**Kick-off memo: cordless robotic pool cleaner**

Owners of small home pools want the floor cleaned without a hose or a mains cable in the water. We will build them a cordless robot for flat pool floors. It is a cheap product, and cost decides between workable ideas. Plan for 40,000 a year.

**Use**
- It cleans most of a 4 by 8 m floor on one charge, finding its own way and coming away from walls by itself.
- It runs for 90 minutes at a nominal 20 W.
- It picks up leaves and sand, keeps back grains of 0.2 mm and holds at least 1.5 litres.
- The owner empties it without tools.
- It stops by itself when it is out of the water.

**Limits**
- Size: no more than 360 mm long, 330 mm wide and 185 mm high, to suit the shelf carton.
- Mass: no more than 3.5 kg dry.
- Lifting: the owner pulls it out full of water. The handle, and all that hangs from it, must take 100 N.

**Environment and safety**
- Chlorinated water up to 30 °C, 3 m deep, IP68, with days in the sun between uses.
- When it is closed up, a child's finger must not reach a moving blade from outside (IEC 61032 probe 19, 5.6 mm).

**Must fit**
- The 12.6 V, 1 A charger, with its 5.5 x 2.1 mm barrel plug.

**How we work**
We are a plastics moulder with hand assembly. The tooling budget is tight, so every extra shape must earn its mould. The line has power screwdrivers and simple fixtures, and no automatic assembly.

# The design

## What the pool asks

Three loads set the structure. At 3 m the water presses with 0.3 bar on anything dry inside. The handle takes 100 N with the body full of water. Under water the cleaner weighs only a few newtons, so little force is available at the wheels. The energy budget is 20 W for 1.5 h, or 30 Wh.

## Moving without driven wheels

Driven wheels need grip. With a wet weight of about 5 N and a friction of 0.3 on slippery tile, they pull 1.5 N. They also need their own motor, gears and shaft seal beside the pump's.

A pump's jet can do both jobs. One upright pump with a turning nozzle saves a motor, but it stacks badly. The pod's rim at 71 mm, a 50 mm motor and 36.5 mm of shaft reach 157.5 mm. That leaves 27.5 mm under the height limit for nozzle, deck and handle.

I therefore lay two pumps end to end at 99 mm height, pointing fore and aft. One runs at a time, and changing pumps reverses the cleaner. The price is a second motor and a second set of seals.

Each 50 mm propeller sits directly on a 540 motor's shaft. It needs an estimated 25 mN m at 4,800 rpm, and brushes and seals take 5 more. At 16.3 mN m per ampere that is 1.85 A. The motor is rated for 25 mN m at the propeller and 44 at peak. The estimated flow is 75 litres a minute, or 1.25 kg/s. Leaving at about 2.2 m/s, it gives 2.7 N of thrust.

## Keeping the idle outlet shut

An open idle outlet would let the running pump draw water past the filter. Each outlet therefore has a hinged louvre. The jet swings it 78 degrees to level, and the other pump's suction seats it. No actuator is needed.

Bars in each duct leave slots of 4.7 mm at most, measured where the bezel's snap legs widen the opening.

## A new track on every run

Fixed axles would retrace one line. A steering motor would need another sealed shaft. Instead the rear axle swings freely by 4 degrees each way on a pivot 36 mm off centre. The hub of its left wheel rolls along a ledge of the tray and carries the axle across at each reversal. With a wheelbase of 132 mm the arcs have a radius of 132 / tan 4° = 1.9 m, and the way out and the way back part from each other.

The owner sets the front axle by hand, in five steps up to 15 degrees each way. Its detents hold about 0.6 N m. The full thrust on one wheel gives 2.7 N x 66 mm = 0.18 N m.

The wheels are acetal on stainless pins and run wet without seals. Each carries a magnet. Hall sensors inside the pod read the two right wheels, and the controller changes pumps when the leading one stops at a wall, or after a random 2 to 8 m.

## One dry room

Separate motor capsules would need leads through the water. One PC-ABS pod holds both motors, three 18650 cells and the board, so no lead leaves it. Each shaft passes two lip seals with grease between them, and each motor cap seals on an O-ring.

At 3 m the lid bears 0.03 N/mm² x 124 x 108 mm = 400 N. Ribs stiffen it. A 2.5 mm silicone cord lies in a groove 1.9 mm deep, a squeeze of 24% at the screws. The motors leave no room for screws at the middle of the ends, so beams and keels stiffen the lid there.

Leads from the pack and the water contacts cross under the motors in notches of the lid's ribs. Loops above the board let the lid come off far enough to reach the plugs. Only the two motor plugs are alike, and those may be swapped. A slow 2.5 A fuse protects against a stalled motor.

## Making plastic sink

Two steel bars of 64 x 15 x 25 mm low in the tray each weigh 188 g, and together they add 3.2 N under water. They are plated and welded into pockets, because a stainless bar would cost more.

The wheel wells and axle tunnels could trap about 0.4 litres of air. That lifts 4 N, most of the wet weight. A 2 mm hole in the roof of each well lets it up into the tray. Over each hole lies a silicone flap 0.5 mm thick that opens upward, as a wet screen would hold the air.

## Catching, emptying and lifting

Water enters through two 94 x 15 mm inlets under soft flaps and rises through a flat mesh across the whole tray. A bag would hold more leaves but is harder to rinse. The tray holds about 60,000 mm² x 47 mm, less 0.8 litres of wells and pockets, which leaves 2 litres. When the cleaner is lifted, most of the water runs out through the filter and the lower outlet, and screened drains take the rest.

Two latches release the top, and the filter lifts out. The load draws each hook shut. If one latch takes all 100 N, its hook sees 100 x 6 mm over a section of 18 x 2.4 mm, or about 35 MPa. Acetal yields near 60.

The handle is behind the middle, so the frame pries about its front edge. The two rear screws then take about 46 N each.

## Moulds that serve both ends

At 40,000 a year nearly every shell is injection moulded, with 1 degree of draft and cored screw holes. The tail repeats the nose, so one mould each makes the bezels, louvres, latches, forks, rollers, guards, ducts, caps and propellers for both ends. Of the pieces at the two ends, only the axle carriers differ.

ASA takes the sun on the hull. Acetal serves the running gear and the latches, where parts slide or spring. The painted handle frame is ABS. The pod gasket, drain flaps, vent flaps and button pad are pressed silicone, and the inlet flaps are moulded TPE. The filter frame is moulded over die-cut mesh. Pins are cold headed from stainless steel. Motors, cells, seals, socket, switch, brushes and screws are bought.

## Building and opening it

Seals, O-ring and motor go into each cap, and both caps into the pod. Guards, propellers and ducts follow. The lid, with board and pack, closes the pod for its leak test.

The pump unit is screwed into the upturned dome, which already carries deck and handle. The bezels then snap in with their louvres. The tray receives ballast, screens, flaps, brushes, axles and latch forks. Filter and top go on last. For service the top comes off by hand. The bezels come out next, as their legs reach into the ducts, and then the pod by four screws.

## Against the brief

- **Size:** met, 320 x 292 x 164 mm, or 167 mm high with the vent cap raised, against 360 x 330 x 185.
- **Mass:** met by estimate, about 3 kg against 3.5.
- **Running time:** to be tested. 3 Ah / 1.85 A gives 97 minutes, and the board takes a little of that.
- **Power:** 11.1 V x 1.85 A = 20.5 W, a nominal 20 W; to be tested.
- **Floor coverage and turning back at walls:** to be tested. At an estimated 0.2 m/s the 200 mm wide intake sweeps about 216 m² in 90 minutes, nearly seven times the floor, but the pattern and the wall sensing both depend on very lightly loaded wheels.
- **Dirt:** volume met, about 2 litres against 1.5. The mesh opening of 0.18 mm meets 0.2 mm. Open 2 mm well vents would miss it: a little dirty water would escape there during lifting, and sand could go with it. A flap therefore shuts each vent. Whether the trapped air lifts the flaps, and whether they still shut with sand about, has to be tested. The wet filter above them is likely to hold that air: it resists up to 4 x 0.072 N/m / 0.18 mm = 1.6 kPa, and 48 mm of air presses with 0.5. An air path past the mesh must be added. The fit round the frame and the pick-up of leaves and sand are to be tested.
- **Emptying without tools:** met, as both latches open by hand and the filter lifts out.
- **Stopping out of water:** two contacts in the pod's lid do it; to be tested.
- **Depth and IP68:** to be tested. The lid may bow by 0.5 mm at 3 m, and the gasket loses squeeze with age and heat.
- **Water at 30 °C:** to be tested. The pack should reach about 50 °C, and the motors stop at 60. Resistance to chlorine isn't shown: it attacks acetal and can pit the switch's 304 stainless, so both need a soak test or other materials.
- **Sun:** to be tested. The hull is ASA, but the handle relies on its paint, and the acetal latches are exposed, so they need a UV-stabilised grade.
- **Handle, 100 N:** to be tested along the whole path from grip to tray.
- **Finger safety:** met when closed, 4.7 mm against 5.6. With the top off, the pump cage keeps the finger out, with slots of 4.9 mm at most. Bars of 2.3 to 2.8 mm would leave about 6 mm, and safety would then rest on the dry contacts, which stop the motors but get wet when the top is rinsed. The bars are therefore 4.2 to 4.7 mm wide. The added width takes about a quarter of the cage's opening, which may cost some flow; to be tested.
- **Charger:** met, with a 5.5 x 2.1 mm socket rated for 24 V and 2 A.
- **Volume and tooling:** the shared moulds help, but 27 shapes still need one, and neither the tooling budget nor the assembly time is shown to suit 40,000 a year. The ballast covers and drain screens need an ultrasonic welder, which the line lacks; one has to be bought, or the welding sent out.
- **Cost:** not costed; parts, moulds and labour have to be priced before release.

One weak spot stays open: the ballast will rust if its weld leaks. Each weld needs a leak test, or the bars a lasting coating.

design.py (build123d, millimetres) builds the pieces and their assembly, and ends with product, the parts list, where each made piece names the folder of its shop programs. Its other words: bodies: what moves as one, the first standing still; joins: how the copies of a body hold; joints: a tree, each at 0 in the pose drawn; after: joints that move first; holds_by: the pair that keeps a setting, or hand, or load; stops: copies that meet at the end of a range; followers: pushed along until they touch; rolls: how it runs on the floor; cables: drawn only; order: each copy with the way it comes from, and how far; show: about six seconds of the product at work; comes_out: pulls right out; along: threaded on before the wire is fixed; limbs: a latch, tab or flap that bends as part of its piece; yearly: how many are made in a year; spec: the ratings, loads, sizes and flows of such a product; drives: what moves each axis. Part 1 of 3:

FILE: design.py
"""Cordless pool floor cleaner with two opposed jet pumps. The nose points to -y; nose and tail are alike."""
import functools
import math

from build123d import *


WALL, HULL_T = 3, 3.4
DRAFT, PIN_DRAFT = 1, 0.6
SMALL_PILOT, SMALL_CLEAR, SMALL_BOSS = 2.3, 3.3, 6.4  # for 2.9 tapping screws
LARGE_PILOT, LARGE_CLEAR, LARGE_BOSS = 2.8, 4, 7.6  # for 3.5 tapping screws
WELD_RIDGE = 0.4  # height of the ridge that melts in an ultrasonic weld

# Hull
SEAM, ROOF, FLOOR = 60, 131, 11
TRAY_TOP = SEAM - 0.2
TONGUE_TOP, FILTER_T = 62, 2.5
FILTER_TOP = TONGUE_TOP + FILTER_T
OUTLET_Y, OUTLET_Z, OUTLET_LEAN = 105.5, 111.5, 12
OUTLET = Pos(0, -OUTLET_Y, OUTLET_Z) * Rot(90 - OUTLET_LEAN, 0, 0)
HOOD_Z, BROW_Z = 101.5, 130.7
HOOD_Y, BROW_Y = (-OUTLET_Y + (z - OUTLET_Z) * math.tan(math.radians(OUTLET_LEAN)) for z in (HOOD_Z, BROW_Z))
# A quarter of each line: nose middle, nose edge, middle of the corner facet, side corner, side middle.
RIM = [(0, -160), (33, -156), (94.5, -115), (142.5, -55), (146, 0)]
SKIRT = [(0, -159.5, 72), (33, -155.5, 71), (94, -114.5, 70), (142, -55, 69), (145.5, 0, 69)]
CHEEK_BELLY = [(0, -158.5, 77), (33.5, -154.5, 75.5), (85.5, -117, 83.5), (126, -58.5, 88.5), (130, 0, 88.5)]
BAND_OUTER = [(0, -156.5, 81), (34, -152.5, 79.5), (75, -121, 97), (107.5, -60, 105), (111, 0, 105.5)]
BAND_INNER = [(0, -154.5, 84), (35, -150.5, 82.5), (68.5, -114.5, 100.5), (92, -61, 108), (92.5, 0, 108.5)]
TROUGH = [(0, -152, 86), (35.5, -148, 84.5), (63.5, -109, 96.5), (84, -58, 102.5), (86.5, 0, 103)]
FLANK_BELLY = [(0, -132, 97), (40, -129.5, 95.5), (60, -100.5, 100.5), (78.5, -60, 104), (82, 0, 104.5)]
TOWER_FOOT = [(0, HOOD_Y, HOOD_Z), (45, HOOD_Y, HOOD_Z), (58, -90, 106), (73, -61, 108), (78, 0, 107.5)]
BROW = [(0, BROW_Y, BROW_Z), (37, BROW_Y, BROW_Z), (52, -84.5, 126), (68, -63, 122), (73.5, 0, 120.5)]
ROOF_EDGE = [(0, -94, ROOF), (32, -94, ROOF), (45, -78, ROOF), (58, -57, ROOF), (62, 0, ROOF)]
DOME_SOFT = [2, 0.8, 0.8, 1, 2, 1.5]  # how far each crease is rounded, from the skirt up
TRAY_LINES = {  # by height: knee, belly, bilge, belly, edge of the floor
    50: [(0, -158.5), (33, -154.5), (94, -114.5), (141.5, -54.5), (145, 0)],
    35: [(0, -153), (33, -149), (92, -112), (137.5, -53), (140.5, 0)],
    22: [(0, -145), (33, -141), (88, -107.5), (129, -49.5), (132, 0)],
    15: [(0, -138), (32, -134), (83, -101.5), (122, -46.5), (124.5, 0)],
    FLOOR: [(0, -128), (31, -124), (76.5, -93.5), (112, -42.5), (114.5, 0)]}
NOSE_STEP = (2.5, 1.6)  # the step beside the nose panel, across and back
HULL_CORNERS = [(1.5, None), (None, 1.5), (5, 5), (5, 5), (1.5, None), (None, 1.5)]

# Handle frame and deck. Half of each line, front to rear: middles and corners in turn; None is a straight run.
STEP_Y, DECK_TOP, DECK_T = 27, 148, 2.5
STEP_REAR = 40
FRAME_EDGE = [(0, -104, 132.5), (37.5, -103, 132.5), (54, -86.5, 129.5), (71, -66, 125.5), (75.5, -20, 124), (77, STEP_Y, 125), None, (77, STEP_Y + 1, 125.1), (69, 80, 135), (49, 128, 149), (0, 131, 149)]
FRAME_BELLY = [(0, -96, 139), (35, -94.5, 139), (47, -80.5, 138.5), (60, -63, 138), (64.5, -19, 139), (66, STEP_Y, 140), None, (66, STEP_Y + 1, 140.1), (60, 74, 147), (45.5, 118, 155.5), (0, 120, 156.5)]
FRAME_RIDGE = [(0, -86.7, 144), (32, -85, 144), (39, -73.5, 145.5), (46.3, -60, 147), (49.8, -17, 149), (51.8, STEP_Y, 150.5), None, (51.8, STEP_Y + 1, 150.6), (48, 67, 153.5), (39, 108, 157), (0, 109, 157.5)]
HANDLE_INSIDE = [(45.5, STEP_REAR, 146.5), (42.5, 74, 149.5), (36.5, 106.5, 153), (0, 107.5, 153.5)]
FRAME_CORNERS = [(2.5, 2.5), (3, 3), (0, 0), (0, 0), (10, 10)]
DECK_LIP = [*FRAME_RIDGE[:5], (51.8, STEP_Y - 0.5, 150.4), None, (45.6, STEP_REAR - 1, 145.6), (43, 61, 139), (29, 81, 134.1), (0, 83, 134.1)]
DECK_FOOT = [(0, -76, 141.5), (28, -75.5, 141.5), (36.5, -59.5, 142), (44, -39, 142.5), (45.7, -5, 143), (44.5, STEP_Y + 3, 145), None, (43.3, STEP_REAR - 2, 145), (40.5, 59, 138.7), (27, 78, 133.8), (0, 80, 133.8)]
DECK_EDGE = [(0, -71.8, 147), (27, -71.4, 147), (34.7, -54.5, 147.5), (41, -37, 147.8), (43.3, -5, 147.8), (42.3, STEP_Y + 1, 147.3), None, (41, STEP_REAR - 4, 146.9), (36.5, 54, 145.3), (25, 67, 143.5), (0, 69, 143.5)]
DECK_FLAT = [(0, -62), (18, -62), None, (26, -36), None, (26, 20), None, (25, 25), None, (16, 36), (0, 36)]
FRAME_SCREWS = [(side * x, y) for side in (-1, 1) for x, y in ((53.5, -47), (56, 0), (53.5, 47))]
DECK_SCREWS = [(x, y) for x in (-29, 29) for y in (-42, 28)]
PAD_TOP, PAD_HINGE, PAD_PLAY = 149, -34.5, 0.6
PAD = [(9.3, -54), (9.3, -23.5), (2.5, -12.7)]
GUIDE, PAD_BEVEL = [(2.3, -12.3), (1.4, 16)], 0.7
BUNG, COVER_BEAD = 4, 0.6  # how deep the port cover plugs the socket, and how far it snaps under the deck
VENT_Y, VENT_SEAT, VENT_D, VENT_BLEND, FIN_H = 46, 151.5, 26, 3, 10
VENT_STEM, VENT_LIFT = 12, 3

# Outlet, in the plane of the tower's end wall
BEZEL_H = 4
BEZEL_FRONT = [(35.7, -6.8), (43.8, 0), (30, 14)]
BEZEL_BACK = [(36, -7.3), (44.8, 0), (31, 14.8)]
BEZEL_HOLE, BEZEL_MOUTH = [(34.5, -4.4), (41, 0.3), (27.8, 11.7)], [(34.7, -4.8), (42, 0.4), (30.2, 12.1)]  # it flares, so that the louvre can swing level
LOUVRE_BACK, LOUVRE_FRONT = [(34.5, -4.4), (40.8, 0.2), (26.8, 11.7)], [(34.2, -4), (39.7, 0), (25, 11.5)]
WINDOW = [(32.5, -3), (37, 0.5), (25.5, 9.5)]
LEGS, LEG_W, LEG_T, BARB = [(16, 1), (-16, 1), (16, -1), (-16, -1)], 8, 1, 0.5  # (x, upper or lower)
LOUVRE_HINGE, LOUVRE_STUB, LOUVRE_RIBS, LOUVRE_PITCH = (9.9, 1.45), 2.6, 5, 2.8
LOUVRE_OPEN = 90 - OUTLET_LEAN  # it then lies level, and so does the jet

# Pump unit; along a pump, z counts outward from the motor's face
AXIS_Z, MOTOR_FACE = 99, 56
MOTOR_D, MOTOR_L, MOTOR_SCREWS, MOTOR_TAG, TAG_L = 35.8, 50, [(-12.5, 0), (12.5, 0)], 11.8, 6  # 540 size can motor
SHAFT_D, SHAFT_L, SHAFT_FLAT, SHAFT_RAMP, SHAFT_THREAD = 4, 36.5, 1.5, 0.9, 3
MOTOR_TURN, CAP_FLOOR = Rot(0, 0, 45), 4  # turned so that the tags of the two motors miss each other; screws enter the can by 3
POD_W, POD_L, POD_R, POD_RIM, POD_TOP, POD_FLANGE = 62, 54, 14, 71, 124.5, 3.5
NECK_W, NECK_FRONT, NECK_REAR, NECK_TOP, NECK_FOOT, NECK_PLAY = 14, -53, 2, 143.5, 114, 0.2
JACK_Y, JACK_FLAT, BUTTON_Y, LAMP_Y, LAMP_Z = -42, 3.4, -25.5, -5, 138  # a 10 mm socket spanner clears the neck's end wall
LID_T, CORD, GROOVE_W, GROOVE_H = 3.5, 2.5, 3.3, 1.9
LID_RIBS = {-50: 9, -38.5: 9, -27: 9, -13: 9, 8: 9, 18: 5.5, 35: 5.5, 52: 5.5}  # height by x; at 3 m the lid bows 0.5
LID_BEAM, BEAM_TOP, KEELS, KEEL_H = 49.4, 90, (49.4, 56.2), 2.3  # across the lid's ends, above and below
LEAD_Y, LEAD_NOTCH = 42, (5.2, 3.2)  # leads cross under the motors, pressed into notches of the ribs
LID_SCREWS = [(sx * x, sy * y) for x, y in ((69, 22), (39, 61)) for sx in (-1, 1) for sy in (-1, 1)]
POD_POSTS, EAR, GUSSET_X, GUSSET_H = [(x, y) for x in (-52, 52) for y in (-67, 67)], (18, 24), 6.5, 28
CAP_SCREWS = [(x, y) for x in (-28, 28) for y in (-16, 16)]
COLLAR, COLLAR_R, SPIGOT_R, RING_R, RING_GROOVE = 5, 24.5, 20.3, 21.85, 2.7  # for an O-ring 40 x 2
CAP_FACE = COLLAR + WALL
SEAL_D, SEAL_W, SEAL_Z, SEAL_GRIP, SEALS = 10, 4, 6.2, 0.3, 2  # in a row, with grease between their lips
PROP_D, PROP_PITCH, BLADES, BLADE_ARC, BLADE_ROOT, BLADE_Z = 50, 13, 3, 60, 18.5, 25.5
BLADE_T, BLADE_TIP, BLADE_EDGE = 2.2, 0.9, 0.5  # thickness at the hub, at the tip and along both edges
HUB_D, HUB_START, HUB_SEAT, HUB_END = 10, 15.5, 24, 31
SHROUD_R, SHROUD_START, SHROUD_END, GUARD_T, TOWER_FLOOR, CAGE_RING, CAGE_BORE = 26, 21.5, 30, 2, 1.8, 1.6, 23.1
DUCT_INLET, DUCT_INLET_OUT = [(13, -26.3), (34, -19), (40.5, 14), (27, 26)], [(13.5, -29.6), (36.2, -21.3), (42.8, 14.7), (28, 28)]
DUCT_MOUTH, DUCT_MOUTH_OUT = [(13, -6.7), (33, -6.5), (38, 1), (25.5, 13.6)], [(13.5, -9.6), (34.3, -9), (40.1, 1.3), (26.3, 15.3)]
DUCT_SCREWS, DUCT_EAR, DUCT_GAP = [(-45, -8), (45, -8)], 2.5, 0.1
DUCT_VANES, DUCT_BARS, GRILLE_T, GRILLE_DEPTH = (-21.2, 0, 21.2), (1, 6.3), 1.2, 4
PUMP = Pos(0, -MOTOR_FACE, AXIS_Z) * Rot(90, 0, 0)
PACK_X, PACK_Z, PACK_L, CELL_R, CUSHION = -38.5, 92, 70, 9.4, (12, 50, 6)  # three 18650 cells in a sleeve
BOARD_W, BOARD_L, BOARD_T, BOARD_AT, BOARD_HOLES = 42, 88, 1.6, (35, 0, 78), [(x, y) for x in (-17, 17) for y in (-36, 36)]
PLUG_X = 12
PLUGS = {  # place along the board, JST family and pins: only the motors' plugs, which may be swapped, are alike
    "contacts": (-28, "PH", 4), "charge": (-20, "XH", 3), "button": (-12, "PH", 2), "front motor": (-4, "XH", 2), "rear motor": (4, "XH", 2), "pack": (14, "VH", 3), "lamp": (25, "PH", 3)}
PLUG_PITCH = {"PH": 2, "XH": 2.5, "VH": 3.96}
CONTACTS, CONTACT_PIN = [(-20, -29), (-20, -14)], (3, 11, 5, 1.2)  # shank, length, head, head height
HALL_SENSORS = [(5, -41), (5, 41)]  # on the board, towards the two right wheels

# Running gear
WHEEL_D, WHEEL_W, TRACK, WHEELBASE, STEER, STEER_STEPS = 50, 14, 132, 132, 15, 5
AXLE_Z, WHEEL_IN = WHEEL_D / 2, (TRACK - WHEEL_W) / 2
TRAY_FLOOR = FLOOR + HULL_T
WHEEL_PIN, PIN_GRIP, WHEEL_PLAY, MAGNET_D, MAGNET_H, MAGNET_R, MAGNET_SUNK = (4, 33.5, 7, 1.5), 0.04, 0.3, 12, 6, 15, 1
WHEEL_HUB, WHEEL_HUB_L = 9.4, 18.5
PIN_SEAT = WHEEL_IN + WHEEL_HUB_L + WHEEL_PLAY - WHEEL_PIN[1]  # from the middle of a carrier
BEAM_H, BEAM_W, KINGPIN, DETENT_R, DETENT_ROOT, DETENT_IN = 12, 12.6, 8, 36, 16, 1
STEER_STOP, STOP_D = (38, 8.6), 4  # pegs that meet the flanks of the front carrier at full steer
SWING, SWING_X, SWING_BEAM, SLOT_W = 4, 36, 10, 8.8  # the rear carrier: degrees each way; its pivot at +x, its slot at -x
KINGPINS = [(0, -WHEELBASE / 2), (SWING_X, WHEELBASE / 2), (-SWING_X, WHEELBASE / 2)]
LEDGE_X, LEDGE_W, LEDGE_L, LEDGE_Z = -85, 20, 22, AXLE_Z + WHEEL_HUB / 2 + 0.1  # the tray rests with it on the hub of the rear left wheel
TUNNEL_TOP, WELL_TOP = AXLE_Z + BEAM_H / 2 + 0.2, WHEEL_D + 2.5
WELL = [(48, -41.5), (64, -46), (80, -21), (81.5, 0), (80, 21), (64, 46), (48, 41.5), (55.5, 14), (55.5, -14)]
WELL_VENTS, WELL_VENT_D = [(-63, -92), (63, -92)], 2  # at the nose
WELL_FLAP, WELL_FLAP_T, WELL_FLAP_PEGS = [(6.5, -12), (6.5, -6), (3, -6), (3, 3)], 0.5, [(-3.5, -9), (3.5, -9)]  # from the vent
TUNNEL = [(62, -25), (62, 25), (0, 9), (-62, 25), (-62, -25), (0, -9)]
INLET_X, INLET_L, INLET_W, THROAT_TOP = 56, 94, 15, 24
FLAP_T, FLAP_SCREWS, FLAP_HINGE = 1.5, [(-30, 15.5), (30, 15.5)], 10.5
BALLAST, BALLAST_Y, POCKET_TOP = (64, 15, 25), 31, 41
BRUSH_SCREWS, BRUSH_T, BRUSH_CLEAR = [(-41, 0), (41, 0)], 3, 0.8  # the play of the running gear takes 0.4 of that
DRAIN_Y, DRAIN_SLOTS, DRAIN_PITCH, DRAIN_PEGS, DRAIN_T = 95, 11, 3.6, [(-12, -13), (12, -13)], 1.2
SCREEN = [(22, -9), (22, 9)]
MESH, MESH_T = [(33, -139), (63, -131), (90, -109.5), (113.5, -84), (136, -52), (137.5, 0)], 0.15
FILTER_RIBS_X, FILTER_RIBS_Y, MESH_LAP = (-108, -66, -22, 22, 66, 108), (-100, -66, -22, 22, 66, 100), 6

# Latch and guide roller
NOTCH_W, RECESS_W, RECESS_TOP = 34, 47, 49.5
CHANNEL_Y, BAY_Y, BAY_TOP = -136.5, -115, 31
LATCH_AT, LATCH_W, FORK_W, CHEEK_T = (-149.6, 40.2), 27.4, 27, 3
ROLLER_AT, ROLLER_D, ROLLER_DISC, BARREL_D = (-135, 13), 22, -5.9, 13
FORK_SCREWS, HINGE_PIN, PIN_BORE, PIN_RIM = [(-18.7, -127.5), (18.7, -127.5)], (3, FORK_W, 5, 1.5), (2, 0.7), (4.4, 0.5)  # its hollow tail is rolled over
LATCH_TAIL = [(5.6, -10.6), (7.2, -9.2)]  # from the latch's pin
TAB_Y, TAB_W, TAB_T, TAB_FOOT, TAB_EYE = -150.9, 19, 2.3, 49.5, (13, 54.5, 59)  # eye: width, sill, head
TAB_TIP, TAB_LEAD, TAB_RIB, TAB_HOOD = 16, 5.5, (2.4, 3.5), (27, -142)  # rib: width, depth; hood: width, back
HOOK_Z = TAB_EYE[1] - LATCH_AT[1] + 0.3
# In plan from the latch's pin: its spring finger, and the tray's catch that the barb passes by 0.8
FINGER = [(12.1, -8), (13.7, -8), (13.9, 4.8), (15.1, 6), (15.1, 6.4), (13.4, 10.1), (12.5, 10.1)]
CATCH, FINGER_ROOT, FINGER_Z = [(14.3, 4.4), (18, 2.3), (18, 8.7), (14.3, 5)], -6.8, 16

ENDS = [Rot(0, 0, 0), Rot(0, 0, 180)]  # the tail repeats the nose, with its outlet, latch and roller
FLIP = Rot(180, 0, 0)
CENTRE = [(0, 0)]


# ---------------------------------------------------------------- lofted skins
def ring(half):
    """Control points of a closed line, from its right half."""
    half = [Vector(p) if p else (Vector(half[k - 1]) + Vector(half[k + 1])) / 2 for k, p in enumerate(half)]
    loop = half + [Vector(-p.X, p.Y, p.Z) for p in half[-2:0:-1]]
    return [p if k % 2 else p * 2 - (loop[k - 1] + loop[k + 1]) / 2 for k, p in enumerate(loop)]


def hull_ring(quarter):
    """The same for a line of the hull, with the step beside the nose panel."""
    nose, edge, *rest = [Vector(p) for p in quarter]
    front = [nose, edge, edge + Vector(NOSE_STEP) / 2, edge + Vector(NOSE_STEP), *rest]
    return ring([tuple(p) for p in front] + [(p.X, -p.Y, p.Z) for p in front[-2::-1]])


def inset(line, by, up=0.0, z=None, like=None):
    """A line moved inward in plan, and up or to the height z."""
    like, out = like or line, []
    for k, p in enumerate(line):
        a, b = (Vector(u.Y - v.Y, v.X - u.X).normalized() for u, v in ((like[k - 1], like[k]), (like[k], like[(k + 1) % len(line)])))
        q = p + (a + b) * (by / (1 + a.dot(b)))
        out.append(Vector(q.X, q.Y, p.Z + up if z is None else z))
    return out


def level(line, z):
    return [Vector(p.X, p.Y, z) for p in line]


def rim(by, z):
    """The hull's outline, so far inside the seam."""
    front = [tuple(Vector(p)) for p in RIM]
    line = inset(ring(front + [(x, -y, 0) for x, y, _ in front[-2::-1]]), by, z=z)
    return hull_ring([p if k % 2 else (p * 2 + line[k - 1] + line[k + 1]) / 4 for k, p in enumerate(line[:5])])


def net(lines):
    """Control rows from crease lines, with the belly line (or None) between each two."""
    rows = list(lines)
    for k in range(1, len(rows), 2):
        middle = [(a + b) / 2 for a, b in zip(rows[k - 1], rows[k + 1])]
        rows[k] = [p * 2 - m for p, m in zip(rows[k], middle)] if rows[k] else middle
    return rows


def under(rows, wall):
    """The rows of the face that lies one wall behind these rows of the hull."""
    count, out = len(rows[0]), []
    for i, row in enumerate(rows):
        out.append([])
        for k, p in enumerate(row):
            normals = [((row[(k + u) % count] - p).cross(rows[i + v][k] - p) * (-u * v)).normalized() for u in (-1, 1) for v in (-1, 1) if 0 <= i + v < len(rows)]
            shift = Vector()
            for _ in range(4):
                shift += sum((n * (wall - n.dot(shift)) for n in normals), Vector()) / len(normals)
            out[-1].append(shift)
        for k in range(2, count, 12):  # each step moves as one
            for step in (k, k + 8):
                out[-1][step - 1:step + 2] = [(out[-1][step - 1] + out[-1][step + 1]) / 2] * 3
    return [[p + shift for p, shift in zip(row, shifts)] for row, shifts in zip(rows, out)]


def toward(corner, p, reach):
    return p if reach is None else corner + (p - corner) * min(reach / (p - corner).length, 0.8)


def bands(rows, soft):
    """The rows in threes: a band for each facet, and one for each crease that is rounded."""
    soft, out = [0, *soft, 0], []
    for k in range(1, len(rows), 2):
        start, end = ([toward(c, p, soft[(k + way) // 2]) for c, p in zip(rows[k + way], rows[k])] for way in (-1, 1))
        if soft[k // 2]:
            out.append([out[-1][-1], rows[k - 1], start])
        out.append([start, rows[k], end])
    return out


def straight(*lines):
    return [list(pair) for pair in zip(lines, lines[1:])]


def arcs(line, corners):
    """A line in threes of control points; corners: how far each corner of the right half is rounded, before and after."""
    corners, out = corners + [c[::-1] for c in corners[::-1]], []
    for k, (before, after) in enumerate(corners):
        middle, corner, following = line[2 * k], line[2 * k + 1], line[(2 * k + 2) % len(line)]
        if before is not None:
            out.append([toward(line[2 * k - 1], middle, corners[k - 1][1]), middle, toward(corner, middle, before)])
        if (before, after) != (0, 0):
            out.append([toward(corner, middle, before), corner, toward(corner, following, after)])
    return out


def outline(line, corners=HULL_CORNERS):
    return Face(Wire([Edge.make_bezier(*three) for three in arcs(line, corners)]))


def skin(strips, corners=HULL_CORNERS):
    """The solid lofted through these bands of lines: closed on itself, or by a flat face at each end."""
    faces = [Face.make_bezier_surface(list(patch)) for strip in strips for patch in zip(*(arcs(line, corners) for line in strip))]
    if strips[0][0] != strips[-1][-1]:
        faces += [outline(strips[0][0], corners), outline(strips[-1][-1], corners)]
    return Solid(Shell(faces)).fix()


# ---------------------------------------------------------------- features
def both(places):
    """Places at the nose, and the same turned to the tail."""
    return [(side * x, side * y) for side in (1, -1) for x, y in places]


def moved(places, x, y):
    return [(x + u, y + v) for u, v in places]


def mirrored(half):
    return half + [(-x, y) for x, y in half[::-1]]


def lean(length, draft=DRAFT):
    return abs(length) * math.tan(math.radians(draft))


def boss(d, tip, root, places=CENTRE, mode=Mode.ADD):
    """Round bosses or cored holes along z: d across at the tip, growing toward the root."""
    radii = (d / 2, d / 2 + lean(root - tip))
    with Locations(*[(x, y, (tip + root) / 2) for x, y in places]):
        Cone(*(radii if tip < root else radii[::-1]), abs(root - tip), mode=mode)


def rod(d, start, end, places=CENTRE, mode=Mode.ADD):
    with Locations(*[(x, y, (start + end) / 2) for x, y in places]):
        Cylinder(d / 2, abs(end - start), mode=mode)


def hole(d, start, end, places=CENTRE):
    rod(d, start, end, places, Mode.SUBTRACT)


def pilot(d, mouth, floor, places=CENTRE, mode=Mode.SUBTRACT):
    """Cored holes for tapping screws: d across at half their depth."""
    radii = [d / 2 + lean(mouth - floor, PIN_DRAFT) * side / 2 for side in (1, -1)]
    with Locations(*[(x, y, (mouth + floor) / 2) for x, y in places]):
        Cone(*(radii if mouth < floor else radii[::-1]), abs(mouth - floor), mode=mode)


def bearing(d, start, end):
    """A running bore along z, cored from both ends: d across where the pins meet."""
    for mouth in (start, end):
        boss(d, (start + end) / 2, mouth, mode=Mode.SUBTRACT)


def drafted(w, l, tip, root, r=0):
    """A block along z, w by l at the tip with corners of r, growing toward the root."""
    with BuildPart() as block:
        for z, grow in ((tip, 0), (root, lean(root - tip))):
            with BuildSketch(Plane.XY.offset(z)):
                RectangleRounded(w + 2 * grow, l + 2 * grow, r + grow) if r else Rectangle(w + 2 * grow, l + 2 * grow)
        loft(ruled=True)
    return block.part


def rib(w, l, tip, root, places=CENTRE, r=0, mode=Mode.ADD):
    block = drafted(w, l, tip, root, r)
    add([Pos(x, y) * block for x, y in places], mode=mode)


def weld_ridge(w, l, foot, way=1):
    """The ridge of an ultrasonic weld, round a rectangle of w by l; it points up or down from the height foot."""
    with BuildPart() as ridge:
        for side, mode in ((1, Mode.ADD), (-1, Mode.SUBTRACT)):
            for z, width in ((foot, 0.8), (foot + way * WELD_RIDGE, 0.25)):
                with BuildSketch(at_height(z)):
                    Rectangle(w + side * width, l + side * width)
            loft(ruled=True, mode=mode)
    return ridge.part


def span(width, front, back, z):
    """A level rectangle, so wide, from y = front to back."""
    return shape(mirrored([(width / 2, front), (width / 2, back)]), at=at_height(z))


def shape(points, r=0, grow=0, at=Plane.XY):
    """A polygon with rounded corners (one radius, or one for each), grown or shrunk all round."""
    points = [(p.X, p.Y) for p in inset([Vector(p) for p in points], -grow)]
    with BuildSketch(at) as sketch:
        Polygon(*points, align=None)
        for corner, radius in zip(points, r if isinstance(r, list) else [r] * len(points)):
            if radius:
                fillet(sketch.vertices().sort_by_distance(corner)[0], radius)
    return sketch.sketch


def at_height(z):
    return Plane.XY.offset(z)


def turned(points):
    """The solid of this (radius, z) profile."""
    with BuildPart() as solid:
        with BuildSketch(Plane.XZ):
            Polygon(*points, align=None)
        revolve(axis=Axis.Z)
    return solid.part


# ---------------------------------------------------------------- dome
@functools.cache
def dome_rows():
    lines = [SKIRT, CHEEK_BELLY, BAND_OUTER, None, BAND_INNER, None, TROUGH, FLANK_BELLY, TOWER_FOOT, None, BROW, None, ROOF_EDGE]
    return net([rim(0, SEAM), None, *(line and hull_ring(line) for line in lines)])


def dome_inside(wall, foot):
    """Bands of the face that lies so far inside the dome, from the line foot up."""
    rows = under(dome_rows(), wall)
    return bands([*net([foot, None, rows[2]]), *rows[3:-1], level(rows[-1], ROOF - wall * WALL / HULL_T)], DOME_SOFT)


def leg_edge(side):
    return BEZEL_HOLE[2 if side > 0 else 0][1]


def outlet_window():
    """The opening behind the louvre, with notches for the bezel's legs, as a level slide forms it."""
    def notch(x, side, z):
        edge = leg_edge(side) + side * (LEG_T + 0.05)
        outer = edge if side > 0 else edge - (z + HULL_T) * lean(1, OUTLET_LEAN + DRAFT)
        low, high = sorted((outer, edge - 6 * side - fall * z))
        half = LEG_W / 2 + 0.2 + lean(z + HULL_T + 1)
        return Pos(x, 0) * shape(mirrored([(half, low), (half, high)]), at=at_height(z))

    fall, ends = lean(1, OUTLET_LEAN), (-HULL_T - 1, 90)
    with BuildPart() as window:
        loft([shape(moved(mirrored(WINDOW), 0, -fall * z), 2 + lean(1) * z, lean(1) * z, at_height(z)) for z in ends], ruled=True)
        for x, side in LEGS:
            loft([notch(x, side, z) for z in ends], ruled=True)
    return OUTLET * window.part


def tab_eye(reach):
    width, sill, head = TAB_EYE
    return extrude(shape(mirrored([(width / 2, sill), (width / 2, head)]), 0.8, at=Plane.XZ.offset(-TAB_Y - 2)), reach + 2, dir=(0, -1, 0))


def latch_tab(top):
    """A channel whose tip tapers: it finds the filter's notch from 3 mm off, and bears 90 N sideways."""
    front, back, knee, (rib_w, rib_depth) = TAB_Y - TAB_T / 2, TAB_Y + TAB_T / 2, TAB_FOOT + TAB_LEAD, TAB_RIB
    grow = lean(top - knee)
    with BuildPart() as tab:
        loft([span(TAB_TIP, front + 0.5, back + 0.1, TAB_FOOT), span(TAB_W, front, back + rib_depth, knee), span(TAB_W + 2 * grow, front - grow, back + rib_depth + grow, top)], ruled=True)
        loft([span(TAB_W - 2 * (rib_w + lean(z - TAB_FOOT + 1)), back + lean(z - TAB_FOOT + 1) - 0.1, back + 10, z) for z in (TAB_FOOT - 1, top + 1)], ruled=True, mode=Mode.SUBTRACT)
    return tab.part


def tab_hood():
    """A wall round the tab that stands on the filter, so that the pump draws nothing through the filter's notch."""
    width, back = TAB_HOOD
    with BuildPart() as hood:
        rib(width + 2.8, 42.8, FILTER_TOP + 0.1, 100, [(0, back - 20)], r=3.4)
        rib(width - 2 * lean(100 - FILTER_TOP), 40 - 2 * lean(100 - FILTER_TOP), 100, FILTER_TOP, [(0, back - 20)], r=1.4, mode=Mode.SUBTRACT)
    return hood.part


def duct_seat():
    """A flat behind the outlet, for the duct's mouth and the bezel's barbs."""
    with BuildPart() as seat:
        extrude(shape(mirrored([(41, -10), (43, 1), (33, 20)]), at=at_height(-HULL_T)), HULL_T / 2)
    return OUTLET * seat.part


def neck_opening():
    """A close fit on the pod's neck, with a lead-in below."""
    under_roof, play = ROOF - WALL, NECK_PLAY - lean(ROOF - WALL - NECK_FOOT)
    plan = mirrored([(NECK_W, NECK_FRONT), (NECK_W, NECK_REAR)])
    with BuildPart() as opening:
        loft([shape(plan, 7.5 + grow, play + grow, at_height(z)) for z, grow in ((under_roof - 1, 1.2), (under_roof + 1.4, 0), (ROOF + 1, lean(WALL)))], ruled=True)
    return opening.part


def make_dome():
    shoulder, post_foot = rim(HULL_T + 0.25, FILTER_TOP), POD_RIM + WALL
    with BuildPart() as standing:  # the pod's posts, latch tabs and ribs that hold the filter down
        boss(8.4, post_foot, ROOF, POD_POSTS)
        add([end * part for end in ENDS for part in (latch_tab(95), tab_hood(), duct_seat())])
        rib(30, 1.5, FILTER_TOP + 0.2, 105, both([(135, -22), (135, 22)]))
        rib(1.5, 30, FILTER_TOP + 0.2, 105, both([(-66, 135), (66, 135), (-108, 97), (108, 97)]))
    with BuildPart() as openings:
        add([end * cut for end in ENDS for cut in (outlet_window(), tab_eye(3))])
        boss(5.2, post_foot + 13, ROOF + 1, POD_POSTS)  # the posts are cored from above
        pilot(LARGE_PILOT, post_foot, post_foot + 11.2, POD_POSTS, Mode.ADD)
        rod(LARGE_CLEAR, ROOF - WALL - 1, ROOF + 1, FRAME_SCREWS)
        rod(SMALL_CLEAR, ROOF - WALL - 1, ROOF + 1, DECK_SCREWS)
        rod(16, ROOF - WALL - 1, ROOF + 1, [(0, VENT_Y)])
        add(neck_opening())
    room = skin(straight(rim(0.5, SEAM - 1), rim(1.55, SEAM + 1.5), rim(1.7, FILTER_TOP), shoulder) + dome_inside(HULL_T, shoulder))
    with BuildPart() as dome:
        add(skin(bands(dome_rows(), DOME_SOFT)))
        add(room - standing.part, mode=Mode.SUBTRACT)
        add([end * latch_tab(SEAM) for end in ENDS])
        add(openings.part, mode=Mode.SUBTRACT)
    return dome.part


# ---------------------------------------------------------------- handle frame, deck and what they carry
def frame_lines():
    edge, belly, ridge = ring(FRAME_EDGE), ring(FRAME_BELLY), ring(FRAME_RIDGE)
    inside = inset(ring([(x, y, z - 2) for x, y, z in FRAME_RIDGE[:6]] + [None, *HANDLE_INSIDE]), 0.1, like=ridge)
    return edge, belly, ridge, inside


def frame_middle():
    """Rows halfway through the frame's wall, from its outer edge to its inner one."""
    edge, belly, ridge, inside = frame_lines()
    return net([inset(edge, 0.8, -0.5), inset(belly, 0.8, -1), inset(ridge, -1, -2), None, inset(inside, -0.8, -0.75, like=ridge)])


def make_handle_frame():
    edge, belly, ridge, inside = frame_lines()
    top = net([edge, belly, ridge, None, inside])
    below = net([inset(edge, 2.4, -1), inset(belly, 1.7, -2.2), inset(ridge, -2.8, -4.2), None, inset(inside, -2.4, -1.5, like=ridge)])
    middle = frame_middle()
    with BuildPart() as bosses:
        boss(LARGE_BOSS, ROOF, ROOF + 25, FRAME_SCREWS)
        add(skin(straight(level(middle[0], 110), middle[0]) + bands(middle, [0]) + straight(middle[-1], level(middle[-1], 120)), FRAME_CORNERS), mode=Mode.INTERSECT)
    with BuildPart() as frame:
        add(skin(bands(top, [0.8]) + straight(inside, inset(inside, 0, -1.5, like=ridge), below[-1]) + bands(below[::-1], [0]) + straight(below[0], inset(edge, 0, -1), edge), FRAME_CORNERS))
        add(bosses.part)
        for (x, y), depth in zip(FRAME_SCREWS, (10.6, 11.5, 15) * 2):
            pilot(LARGE_PILOT, ROOF, ROOF + depth, [(x, y)])
    return frame.part


def deck_lines():
    foot = ring(DECK_FOOT)
    return inset(ring(DECK_LIP), 0.45, -0.3, like=ring(FRAME_RIDGE)), foot, ring(DECK_EDGE), level(ring(DECK_FLAT), DECK_TOP)


def deck_middle():
    """Lines halfway through the deck's wall, from its lip to its flat."""
    lip, foot, edge, flat = deck_lines()
    return [inset(lip, 0.3, -DECK_T / 2, like=foot), inset(foot, 0.3, -1.2), inset(edge, 1.1, -DECK_T / 2), level(flat, DECK_TOP - DECK_T / 2)]


def make_deck():
    lip, foot, edge, flat = deck_lines()
    lip_top, lip_foot, middle = inset(lip, 0.6, like=ring(FRAME_RIDGE)), inset(lip, 0, -DECK_T, like=foot), deck_middle()
    top = bands(net([lip_top, None, foot, None, edge, inset(net([edge, None, flat])[1], 0, 0.15), flat]), [0.5, 0.6])
    below = straight(level(flat, DECK_TOP - DECK_T), inset(edge, 2.2, -DECK_T), inset(foot, 1.8, -DECK_T), inset(foot, -1, -DECK_T), lip_foot, lip, lip_top)
    vent = [(0, VENT_Y)]
    with BuildPart() as mound:
        with BuildSketch(Plane.XZ):
            with BuildLine():
                Polyline((VENT_D / 2, VENT_SEAT), (0, VENT_SEAT), (0, 140), (21, 140), (21, 143.2))
                ThreePointArc((21, 143.2), (16, 146.8), (VENT_D / 2, VENT_SEAT))
            make_face()
        revolve(axis=Axis.Z)
    with BuildPart() as deck:
        add(skin(below + top, FRAME_CORNERS))
        add(Pos(0, VENT_Y) * mound.part - skin(straight(level(middle[1], 120), *middle[1:]), FRAME_CORNERS))
        add(Pos(0, VENT_Y) * turned([(0, 135), (19, 135), (18.8, 141.3), (14.4, 144.9), (12.8, 147.2), (0, 147.2)]), mode=Mode.SUBTRACT)
        boss(22.5, ROOF, VENT_SEAT - 3, vent)  # air chimney
        boss(18.5, VENT_SEAT - DECK_T, ROOF, vent, Mode.SUBTRACT)
        boss(10.6, VENT_SEAT - VENT_STEM + VENT_LIFT, VENT_SEAT - 1, vent)
        boss(7.2, VENT_SEAT + 1, VENT_SEAT - VENT_STEM, vent, Mode.SUBTRACT)
        hole(3, VENT_SEAT - DECK_T, VENT_SEAT, moved([(5.1, 5.1), (-5.1, 5.1), (5.1, -5.1), (-5.1, -5.1)], 0, VENT_Y))
        boss(SMALL_BOSS, ROOF, DECK_TOP - 1.5, DECK_SCREWS)
        pilot(SMALL_PILOT, ROOF, DECK_TOP - 3.5, DECK_SCREWS)
        # bevelled opening for the pad, with finger room in front, and slot for the light guide
        for points, corners, play in (([(PAD[0][0], PAD[0][1] - 1.5), *PAD[1:]], [4, 3, 0, 0, 3, 4], PAD_PLAY), (GUIDE, [0, 1.3, 1.3, 0], 0.15)):
            steps = ((DECK_TOP - DECK_T - 1, 0), (DECK_TOP - PAD_BEVEL, 0), (DECK_TOP + PAD_BEVEL, 2 * PAD_BEVEL))
            loft([shape(mirrored(points), [r and r + grow for r in corners], play + grow, at_height(z)) for z, grow in steps], ruled=True, mode=Mode.SUBTRACT)
        fillet(deck.faces().filter_by(GeomType.TORUS).edges().filter_by_position(Axis.Z, ROOF, VENT_SEAT - 1), VENT_BLEND)
    return deck.part


def make_button_pad():
    height = PAD_TOP - NECK_TOP
    with BuildPart() as pad:
        extrude(shape(mirrored(PAD), [3.5, 2.5, 0, 0, 2.5, 3.5]), height)
        chamfer(pad.faces().sort_by(Axis.Z)[-1].edges(), 0.4)
        with Locations((0, BUTTON_Y + 0.5, 0)):  # flange, squeezed under the deck
            Box(25, 17, DECK_TOP - DECK_T - NECK_TOP + 0.3, align=(Align.CENTER, Align.CENTER, Align.MIN))
        with Locations((0, PAD_HINGE, height)):  # the port cover hinges at this groove
            Box(30, 0.8, 1, mode=Mode.SUBTRACT)
        with Locations((0, PAD_HINGE - 0.5, 0)):
            Box(30, 2, 2 * (height - 1.6), mode=Mode.SUBTRACT)
        hole(14.4, 0, height - 1.2, [(0, BUTTON_Y)])
        rod(6, 2, height - 1, [(0, BUTTON_Y)])
        with Locations((0, PAD_HINGE + 1.5, 0)):  # lets water in behind the button's skin, so that depth can't press it
            Box(2, 4, 2, mode=Mode.SUBTRACT)
        hole(10.4, 0, 2.05, [(0, JACK_Y)])
        with Locations((0, JACK_Y, 2)):  # bung for the socket's mouth; with the beads it holds the cover by about 4 N
            add(turned([(1.2, 0.5), (1.2, -BUNG), (2.6, -BUNG), (3.1, 0.6 - BUNG), (3.1, 0.5)]))
        with BuildSketch(Plane.XZ.offset(-PAD[0][1] - 4)):  # beads that snap under the deck
            reach, under_deck = PAD[0][0] + PAD_PLAY + COVER_BEAD, DECK_TOP - DECK_T - NECK_TOP
            Polygon(*mirrored([(PAD[0][0], 0), (reach, 0.8), (reach, under_deck - 0.6), (PAD[0][0] + PAD_PLAY, under_deck - 0.1), (PAD[0][0], under_deck - 0.1)]), align=None)
            Rectangle(2 * PAD[0][0] - 4, 10, mode=Mode.SUBTRACT)
        extrude(amount=-8)
    return pad.part


def make_light_guide():
    with BuildPart() as guide:
        extrude(shape(mirrored(GUIDE), [0, 1.25, 1.25, 0]), DECK_T + 0.3)
        with Locations((0, 4, -0.8)):  # flange
            Box(9, 28, 1.6)
    return guide.part


def make_vent_cap():
    with BuildPart() as fin:
        with BuildSketch():
            with BuildLine():
                Polyline((-0.9, 11.2), (-2, 0), (2, 0), (0.9, 11.2))
                ThreePointArc((0.9, 11.2), (0, 12), (-0.9, 11.2))
            make_face()
        revolve(axis=Axis.X)
        split(bisect_by=at_height(1))
    with BuildPart() as cap:
        rod(VENT_D - 0.4, 0, DECK_T)
        fillet(cap.edges().group_by(Axis.Z)[-1], 1)
        add(Pos(0, 0, DECK_T + FIN_H - 12) * fin.part)
        for up, across, along in ((-0.1, 3.8, 11.7), (0.5, 2.6, 11.2), (1.4, 1.9, 10.7), (2.8, 1.3, 9.6)):  # the fin flares into the cap
            with BuildSketch(at_height(DECK_T + up)):
                Ellipse(across, along)
        loft()
        boss(6.3, -VENT_STEM, 0)  # stem
        pilot(SMALL_PILOT, -VENT_STEM, -0.5)
    return cap.part


# ---------------------------------------------------------------- outlets
def bezel_outline(points, z=0, grow=0):
    return shape(mirrored(points), [r + grow for r in (5, 1.2, 8, 8, 1.2, 5)], grow, at_height(z))


def stub_notches():
    """The room for the louvre's stubs in the back of the bezel."""
    return Pos(0, LOUVRE_HINGE[0]) * drafted(64.6, LOUVRE_STUB + 0.3, LOUVRE_HINGE[1] + LOUVRE_STUB / 2 + 0.15, -1)


def make_bezel():
    with BuildPart() as bezel:
        loft([bezel_outline(BEZEL_BACK, 0, 0.01), bezel_outline(BEZEL_FRONT, BEZEL_H)], ruled=True)
        loft([bezel_outline(BEZEL_HOLE), bezel_outline(BEZEL_MOUTH, BEZEL_H)], ruled=True, mode=Mode.SUBTRACT)
        add(stub_notches(), mode=Mode.SUBTRACT)
        for x, side in LEGS:  # snap legs; the slender bars bow in with them, which keeps the strain under 1%
            profile = [(0, 0), (LEG_T, 0), (LEG_T, -HULL_T - 0.2), (LEG_T + BARB, -HULL_T - 0.2), (LEG_T + BARB, -HULL_T - 0.7), (LEG_T, -HULL_T - 2.4), (0.1, -HULL_T - 2.4)]
            with BuildSketch(Plane.YZ.offset(x)):
                Polygon(*[(leg_edge(side) + side * u, v) for u, v in profile][::-side], align=None)
            extrude(amount=LEG_W / 2, both=True)
    return bezel.part


def make_louvre():
    hinge_y, hinge_z = LOUVRE_HINGE
    crests = [(hinge_y - 1 - k * LOUVRE_PITCH, 4.1 - 0.07 * (k - 3) ** 2) for k in range(LOUVRE_RIBS)]  # the ends of the first rib are its stop in the bezel
    with BuildPart() as louvre:
        with BuildSketch(Plane.YZ):
            Polygon((-5, 0), (hinge_y - 1.5, 0), (hinge_y, 0.3), (hinge_y - 0.5, 2.6), (0, 3.2), (-5, 2.8), align=None)
            with Locations(LOUVRE_HINGE):
                Circle(LOUVRE_STUB / 2 + 0.1)
            with Locations(*[(y, z - 1.3) for y, z in crests]):
                Circle(1.3)
        extrude(amount=45, both=True)
        loft([bezel_outline(LOUVRE_BACK, 0, -0.33), bezel_outline(LOUVRE_BACK, hinge_z, -0.3), bezel_outline(LOUVRE_FRONT, BEZEL_H + 0.5, -0.3)], ruled=True, mode=Mode.INTERSECT)
        with Locations(Pos(0, hinge_y, hinge_z) * Rot(0, 90, 0)):  # stubs
            Cylinder(LOUVRE_STUB / 2, 64)
    return louvre.part


# ---------------------------------------------------------------- pod
def pod_plan(grow, z):
    return shape(mirrored([(POD_W, -POD_L), (POD_W, POD_L)]), POD_R + grow, grow, at_height(z))


def pod_band(outer, inner, height):
    """A drafted rib or groove on the lid, between these offsets from the pod's plan."""
    with BuildPart() as band:
        loft([pod_plan(outer, POD_RIM), pod_plan(outer - lean(height), POD_RIM + height)], ruled=True)
        loft([pod_plan(inner, POD_RIM), pod_plan(inner + lean(height), POD_RIM + height)], ruled=True, mode=Mode.SUBTRACT)
    return band.part


def pod_hull(wall):
    """The pod with its neck, so far inside its skin."""
    with BuildPart() as hull:
        loft([pod_plan(-wall, POD_RIM), pod_plan(-wall - lean(POD_TOP - wall - POD_RIM), POD_TOP - wall)], ruled=True)
        fillet(hull.faces().sort_by(Axis.Z)[-1].edges(), 8 - wall)
        grow = lean(NECK_TOP - wall - NECK_FOOT) + wall
        rib(2 * (NECK_W - grow), NECK_REAR - NECK_FRONT - 2 * grow, NECK_TOP - wall, NECK_FOOT, [(0, (NECK_FRONT + NECK_REAR) / 2)], r=7 - wall)
    return hull.part


def pod_flange(z):
    with BuildSketch(at_height(z)) as flange:
        RectangleRounded(2 * (POD_W + POD_FLANGE), 2 * (POD_L + POD_FLANGE), POD_R + POD_FLANGE)
        for x, y in LID_SCREWS:
            SlotCenterPoint((x * 0.9, y) if abs(x) > POD_W else (x, y * 0.9), (x, y), 9)
    return flange.sketch


def pod_collar():
    with BuildPart() as collar:
        boss(2 * COLLAR_R, COLLAR, -9)
        boss(SMALL_BOSS, COLLAR, -4.5, CAP_SCREWS)
        rib(24, 4, -9, COLLAR, [(0, -COLLAR_R - 1.1)], mode=Mode.SUBTRACT)  # room for steel above the flange
    return collar.part


def pod_bore():
    return turned([(0, -11), (SPIGOT_R + 0.05, -11), (SPIGOT_R + 0.15, COLLAR - RING_GROOVE), (RING_R, COLLAR - RING_GROOVE), (RING_R, COLLAR - 0.4), (RING_R + 0.3, COLLAR), (0, COLLAR)])


def ear_gusset(post_y):
    """A web from the pod's wall to the tip of an ear; two flank each post."""
    root = POD_L - 10
    with BuildPart() as gusset:
        loft([span(2.4, root, post_y + 5.5, POD_RIM + WALL - 0.5), span(1.5, root, root + 3, POD_RIM + WALL + GUSSET_H)], ruled=True)
    return gusset.part


def make_pod_body():
    with BuildPart() as body:
        add(pod_hull(0))
        add([end * PUMP * pod_collar() for end in ENDS])
        with BuildSketch(at_height(POD_RIM)):
            add(pod_flange(0))
            with Locations(*[(x, y - math.copysign(EAR[1] / 2 - 6, y)) for x, y in POD_POSTS]):
                RectangleRounded(*EAR, 1.5)
        extrude(amount=WALL)
        add([end * Pos(x + side * GUSSET_X, 0) * ear_gusset(y) for end in ENDS for x, y in POD_POSTS if y > 0 for side in (-1, 1)])
        boss(SMALL_BOSS, POD_RIM + 11.5, POD_RIM + 1, LID_SCREWS)
        rib(6, 1.8, POD_RIM + 10, POD_RIM + 1, [(x * 0.925, y) for x, y in LID_SCREWS if abs(x) > POD_W])
        rib(1.8, 6, POD_RIM + 10, POD_RIM + 1, [(x, y * 0.915) for x, y in LID_SCREWS if abs(x) < POD_W])
        add(pod_hull(WALL), mode=Mode.SUBTRACT)
        boss(6.5, LAMP_Z + 1, NECK_TOP - 1, [(0, LAMP_Y)])
        add([end * PUMP * pod_bore() for end in ENDS], mode=Mode.SUBTRACT)
        with Locations(*[end * PUMP for end in ENDS]):
            pilot(SMALL_PILOT, COLLAR, COLLAR - 8.8, CAP_SCREWS)
        pilot(SMALL_PILOT, POD_RIM, POD_RIM + 10.3, LID_SCREWS)
        hole(LARGE_CLEAR, POD_RIM, POD_RIM + WALL, POD_POSTS)
        with BuildSketch(Plane((0, JACK_Y, LAMP_Z))):  # M8 socket, with its flat
            Circle(8.1 / 2)
            with Locations((JACK_FLAT + 1.05, 0)):
                Rectangle(2, 8, mode=Mode.SUBTRACT)
        extrude(amount=NECK_TOP - LAMP_Z, mode=Mode.SUBTRACT)
        for d, y in ((12.2, BUTTON_Y), (3.1, LAMP_Y)):  # 12 mm button, 3 mm lamp
            hole(d, LAMP_Z, NECK_TOP, [(0, y)])
    return body.part


def pack_section():
    cells = [(-CELL_R, 0), (CELL_R, 0), (0, CELL_R * math.sqrt(3))]
    return shape(cells, CELL_R, CELL_R, Plane.XZ)

def make_pod_lid():
    board_bosses = moved(BOARD_HOLES, *BOARD_AT[:2])
    with BuildPart() as lid:
        extrude(pod_flange(POD_RIM), -LID_T, taper=DRAFT)
        add(pod_band(GROOVE_W / 2, -GROOVE_W / 2, -GROOVE_H), mode=Mode.SUBTRACT)
        add(pod_band(-WALL - 0.3, -WALL - 2.1, 6.5))  # pilot
        for x, height in LID_RIBS.items():
            rib(1.8, 2 * (POD_L - WALL - 1.9), POD_RIM + height, POD_RIM, [(x, 0)])
        rib(33, 1.8, PACK_Z - 3, POD_RIM, [(PACK_X, -22), (PACK_X, 22)])  # cradle for the pack
        rib(22, 1.8, PACK_Z + 2, POD_RIM, [(PACK_X, side * (PACK_L / 2 + 1.3)) for side in (-1, 1)])
        add(Pos(PACK_X, 0, PACK_Z) * make_battery_pack(), mode=Mode.SUBTRACT)
        rib(20, 1.8, AXIS_Z - 14.5, POD_RIM, both([(0, 20)]))  # saddles under the motors
        # Where the motors leave no room for a screw, beams and keels keep the gasket squeezed: by 20%, and 12% when old and warm.
        rib(2 * (POD_W - POD_R - 2), 2, BEAM_TOP, POD_RIM, both([(0, LID_BEAM)]))
        rib(2 * (POD_W - POD_R), 2, POD_RIM - LID_T - KEEL_H, POD_RIM - LID_T + 0.5, both([(0, y) for y in KEELS]))
        boss(5.7, POD_RIM - LID_T - KEEL_H, POD_RIM - LID_T)  # stub of the sprue
        with Locations(Pos(0, 0, AXIS_Z) * Rot(90, 0, 0)):
            Cylinder(MOTOR_D / 2 + 0.6, 2 * POD_L, mode=Mode.SUBTRACT)
        rib(30, LEAD_NOTCH[0], POD_RIM + LID_RIBS[8] - LEAD_NOTCH[1], BEAM_TOP, [(-2.5, -LEAD_Y), (-2.5, LEAD_Y)], mode=Mode.SUBTRACT)
        boss(SMALL_BOSS, BOARD_AT[2], POD_RIM, board_bosses)
        pilot(SMALL_PILOT, BOARD_AT[2], BOARD_AT[2] - 8.5, board_bosses)
        boss(7, POD_RIM + 3, POD_RIM, CONTACTS)
        hole(CONTACT_PIN[0] + 0.1, POD_RIM - LID_T, POD_RIM + 3, CONTACTS)
        hole(SMALL_CLEAR, POD_RIM - LID_T, POD_RIM, LID_SCREWS)
    return lid.part


def make_pod_gasket():
    path = pod_plan(0, 0).face().outer_wire()
    with BuildPart() as gasket:
        with BuildSketch(Plane(path @ 0, z_dir=path % 0)):
            Circle(CORD / 2)
        sweep(path=path)
    return gasket.part


def make_pack_cushion():
    with BuildPart() as cushion:
        with BuildSketch():
            RectangleRounded(*CUSHION[:2], 2)
        extrude(amount=CUSHION[2])
    return cushion.part


def make_control_board():
    with BuildPart() as board:
        with BuildSketch():
            Rectangle(BOARD_W, BOARD_L)
        extrude(amount=BOARD_T)
        hole(3.2, 0, BOARD_T, BOARD_HOLES)
    return board.part


# ---------------------------------------------------------------- pumps
def make_motor_cap():
    seat, mouth = (SEAL_D - SEAL_GRIP) / 2, SEAL_Z + SEALS * SEAL_W + 0.3
    with BuildPart() as cap:
        with BuildSketch(at_height(COLLAR)):
            Circle(COLLAR_R)
            for x, y in CAP_SCREWS:
                SlotCenterPoint((x * 0.7, y * 0.7), (x, y), 10)
        extrude(amount=WALL)
        add(turned([(0, 0), (SPIGOT_R - 0.5, 0), (SPIGOT_R - 0.05, 1), (SPIGOT_R + 0.02, COLLAR), (0, COLLAR)]))
        boss(35, CAP_FLOOR, CAP_FACE, mode=Mode.SUBTRACT)
        boss(16.8, SEAL_Z + 0.3, CAP_FLOOR)
        boss(15, mouth, SEAL_Z)
        pilot_r = CAGE_BORE - 0.05  # it centres the guard on the shaft
        add(turned([(pilot_r - 1.5, CAP_FACE), (pilot_r, CAP_FACE), (pilot_r, CAP_FACE + 1), (pilot_r - 0.4, CAP_FACE + CAGE_RING), (pilot_r - 1.4, CAP_FACE + CAGE_RING)]))
        boss(13.1, 4.8, 0, mode=Mode.SUBTRACT)  # pilot of the 540 motor
        hole(5, 0, SEAL_Z)
        add(turned([(0, SEAL_Z), (seat, SEAL_Z), (seat + lean(SEALS * SEAL_W, PIN_DRAFT), mouth - 0.6), (SEAL_D / 2 + 0.3, mouth), (0, mouth)]), mode=Mode.SUBTRACT)
        with Locations(MOTOR_TURN):
            hole(3.4, 0, CAP_FLOOR, MOTOR_SCREWS)
        hole(SMALL_CLEAR, COLLAR, CAP_FACE, CAP_SCREWS)
    return cap.part


def blade_crown(r, turn):
    """How far a blade's back stands out beyond its edges, at this radius and angle from its middle."""
    thickness = BLADE_T + (BLADE_TIP - BLADE_T) * (2 * r - HUB_D) / (PROP_D - HUB_D)
    return (thickness - BLADE_EDGE) * (1 - (2 * turn / BLADE_ARC) ** 2)


def helicoid(inner, outer, low, high, beyond, crowned=False):
    """A radial section, from low to high about the blade's edges, screwed through the blade's arc and so many degrees beyond."""
    with BuildPart() as solid:
        for k in range(-3, 4):
            turn = (BLADE_ARC / 2 + beyond) * k / 3
            back = [(r, low - blade_crown(r, turn) if crowned else low) for r in (inner, outer)]
            with BuildSketch(Plane(Pos(0, 0, BLADE_Z + PROP_PITCH * turn / 360) * Rot(0, 0, turn) * Rot(90, 0, 0))):
                Polygon(*back, (outer, high), (inner, high), align=None)
        loft()
    return solid.part


def shaft_flat(play=0):
    """What is milled off the motor's shaft: a flat that runs out in a ramp of 30 degrees, over which the seals' lips ride."""
    x, rise = SHAFT_FLAT + play, SHAFT_D / 2 - SHAFT_FLAT
    with BuildPart() as flat:
        extrude(shape([(x, SHAFT_L), (x, HUB_SEAT), (x + 2 * rise, HUB_SEAT - 2 * SHAFT_RAMP), (x + 2 * rise, SHAFT_L)], at=Plane.XZ), SHAFT_D, both=True)
    return flat.part


def make_propeller():
    """A fine pitch suits the narrow outlet. Each blade has a flat face toward the duct and a curved back toward the motor."""
    with BuildSketch() as paddle:
        Circle(PROP_D / 2)
        Polygon((0, 0), *[(PROP_D, side * lean(PROP_D, BLADE_ARC / 2)) for side in (-1, 1)], align=None, mode=Mode.INTERSECT)
        fillet(paddle.vertices().group_by(Axis.X)[-2 if len(paddle.vertices()) > 3 else -1], 7)
    with BuildPart() as blade:
        add(helicoid(HUB_D / 2 - 1, PROP_D / 2 + 1, -BLADE_EDGE / 2, BLADE_EDGE / 2, 1, crowned=True))
        extrude(paddle.sketch, 40, mode=Mode.INTERSECT)
    with BuildPart() as foot:  # under each blade the hub is drafted the other way, for the core
        boss(HUB_D + 0.3, BLADE_ROOT, HUB_END)
        add(helicoid(HUB_D / 2 - 1.5, HUB_D, -16, 0.1, 4), mode=Mode.INTERSECT)
    with BuildPart() as bore:  # its flat drives the hub, and the ramp takes the 7 N of thrust
        boss(SHAFT_D + 0.1, HUB_SEAT, HUB_START)
        rod(SHAFT_D + 0.1, HUB_SEAT, HUB_END)
        add(shaft_flat(0.05), mode=Mode.SUBTRACT)
    with BuildPart() as propeller:
        boss(HUB_D - 2 * lean(BLADE_ROOT - HUB_START), HUB_START, BLADE_ROOT)
        boss(HUB_D - 2 * lean(HUB_END - BLADE_ROOT), HUB_END, BLADE_ROOT)
        with PolarLocations(0, BLADES):
            add(blade.part + foot.part)
        add(bore.part, mode=Mode.SUBTRACT)
    return propeller.part


def duct_ears(z):
    with BuildSketch(at_height(z)) as ears:
        for x, y in DUCT_SCREWS:
            SlotCenterPoint((x * 0.85, y), (x, y), 10)
    return ears.sketch


def make_guard():
    plate, bore, parting, foot = SHROUD_END - GUARD_T, SHROUD_R - 0.1, SHROUD_R - 0.2, CAP_FACE + CAGE_RING
    with BuildPart() as bar:  # its outer half hangs from the shroud, its inner half stands on the ring
        for low, high, foot_w, head_w in ((0.9, 1.8, 4.2, 4.7), (-1.9, -0.5, 2.1, 1.6)):  # the outer halves leave slots of 4.9 at most, which stop a child's finger
            side = shape([(parting, foot), (parting + low, foot), (parting + high, SHROUD_START), (parting, SHROUD_START)][::1 if low > 0 else -1], at=Plane.XZ)
            flanks = shape(mirrored([(foot_w / 2, foot), (head_w / 2, SHROUD_START)]), at=Plane.YZ)
            add(extrude(side, 3, both=True, mode=Mode.PRIVATE) & extrude(flanks, 30, mode=Mode.PRIVATE))
    with BuildPart() as guard:
        extrude(shape(mirrored(DUCT_INLET_OUT), 6, at=at_height(plate)) + duct_ears(plate), GUARD_T)
        boss(2 * (SHROUD_R + GUARD_T) - 0.3, SHROUD_START, plate)
        boss(9.6, CAP_FACE, plate, CAP_SCREWS)
        boss(SMALL_BOSS, SHROUD_END - 12.5, plate, DUCT_SCREWS)
        boss(2 * bore, SHROUD_START, SHROUD_END, mode=Mode.SUBTRACT)
        add(turned([(CAGE_BORE, CAP_FACE), (bore - 0.45, CAP_FACE), (bore - 0.4, foot), (CAGE_BORE + 0.1, foot)]))
        add([Rot(0, 0, turn) * bar.part for turn in range(10, 360, 20) if turn % 180 not in (30, 150)])
        boss(6.4, CAP_FACE + TOWER_FLOOR, SHROUD_END, CAP_SCREWS, Mode.SUBTRACT)
        hole(SMALL_CLEAR, CAP_FACE, SHROUD_END, CAP_SCREWS)
        pilot(SMALL_PILOT + 0.15, SHROUD_END, SHROUD_END - 11.2, DUCT_SCREWS)  # wider, as polycarbonate cracks
    return guard.part


def duct_mouth_plane():
    return Plane(PUMP.inverse() * OUTLET).offset(-HULL_T - DUCT_GAP)


def duct_body(inlet, mouth, r):
    with BuildPart() as body:
        loft([shape(mirrored(inlet), r, at=at_height(SHROUD_END)), shape(mirrored(mouth), [r * 8, r, r / 2, r] + [r, r / 2, r, r * 8], at=duct_mouth_plane())], ruled=True)
    return body.part


def make_duct():
    with BuildPart() as grille:  # level bars leave slots of 4.7 at most, which stop a child's finger (IEC 61032 probe 19, 5.6)
        with Locations(duct_mouth_plane()):
            rib(GRILLE_T, 60, -GRILLE_DEPTH - 1, 1, [(x, 0) for x in DUCT_VANES])
        for at in (duct_mouth_plane().from_local_coords((0, y)) for y in DUCT_BARS):
            rib(90, GRILLE_T, at.Z - GRILLE_DEPTH, at.Z + 1, [(0, at.Y)])
    with BuildPart() as duct:
        add(duct_body(DUCT_INLET_OUT, DUCT_MOUTH_OUT, 6))
        extrude(duct_ears(SHROUD_END), DUCT_EAR)
        add(duct_body(DUCT_INLET, DUCT_MOUTH, 4) - grille.part, mode=Mode.SUBTRACT)
        hole(SMALL_CLEAR, SHROUD_END, SHROUD_END + DUCT_EAR, DUCT_SCREWS)
    return duct.part


# ---------------------------------------------------------------- tray and filter
def tray_rows():
    return net([rim(0, TRAY_TOP), None, *(level(hull_ring(line), z) for z, line in TRAY_LINES.items())])


def tray_inside(wall, top):
    """Bands of the face that lies so far inside the tray, from the line top down."""
    rows = under(tray_rows(), -wall)
    return bands([*net([top, None, rows[2]]), *rows[3:-1], level(rows[-1], FLOOR + wall)], [3, 3])
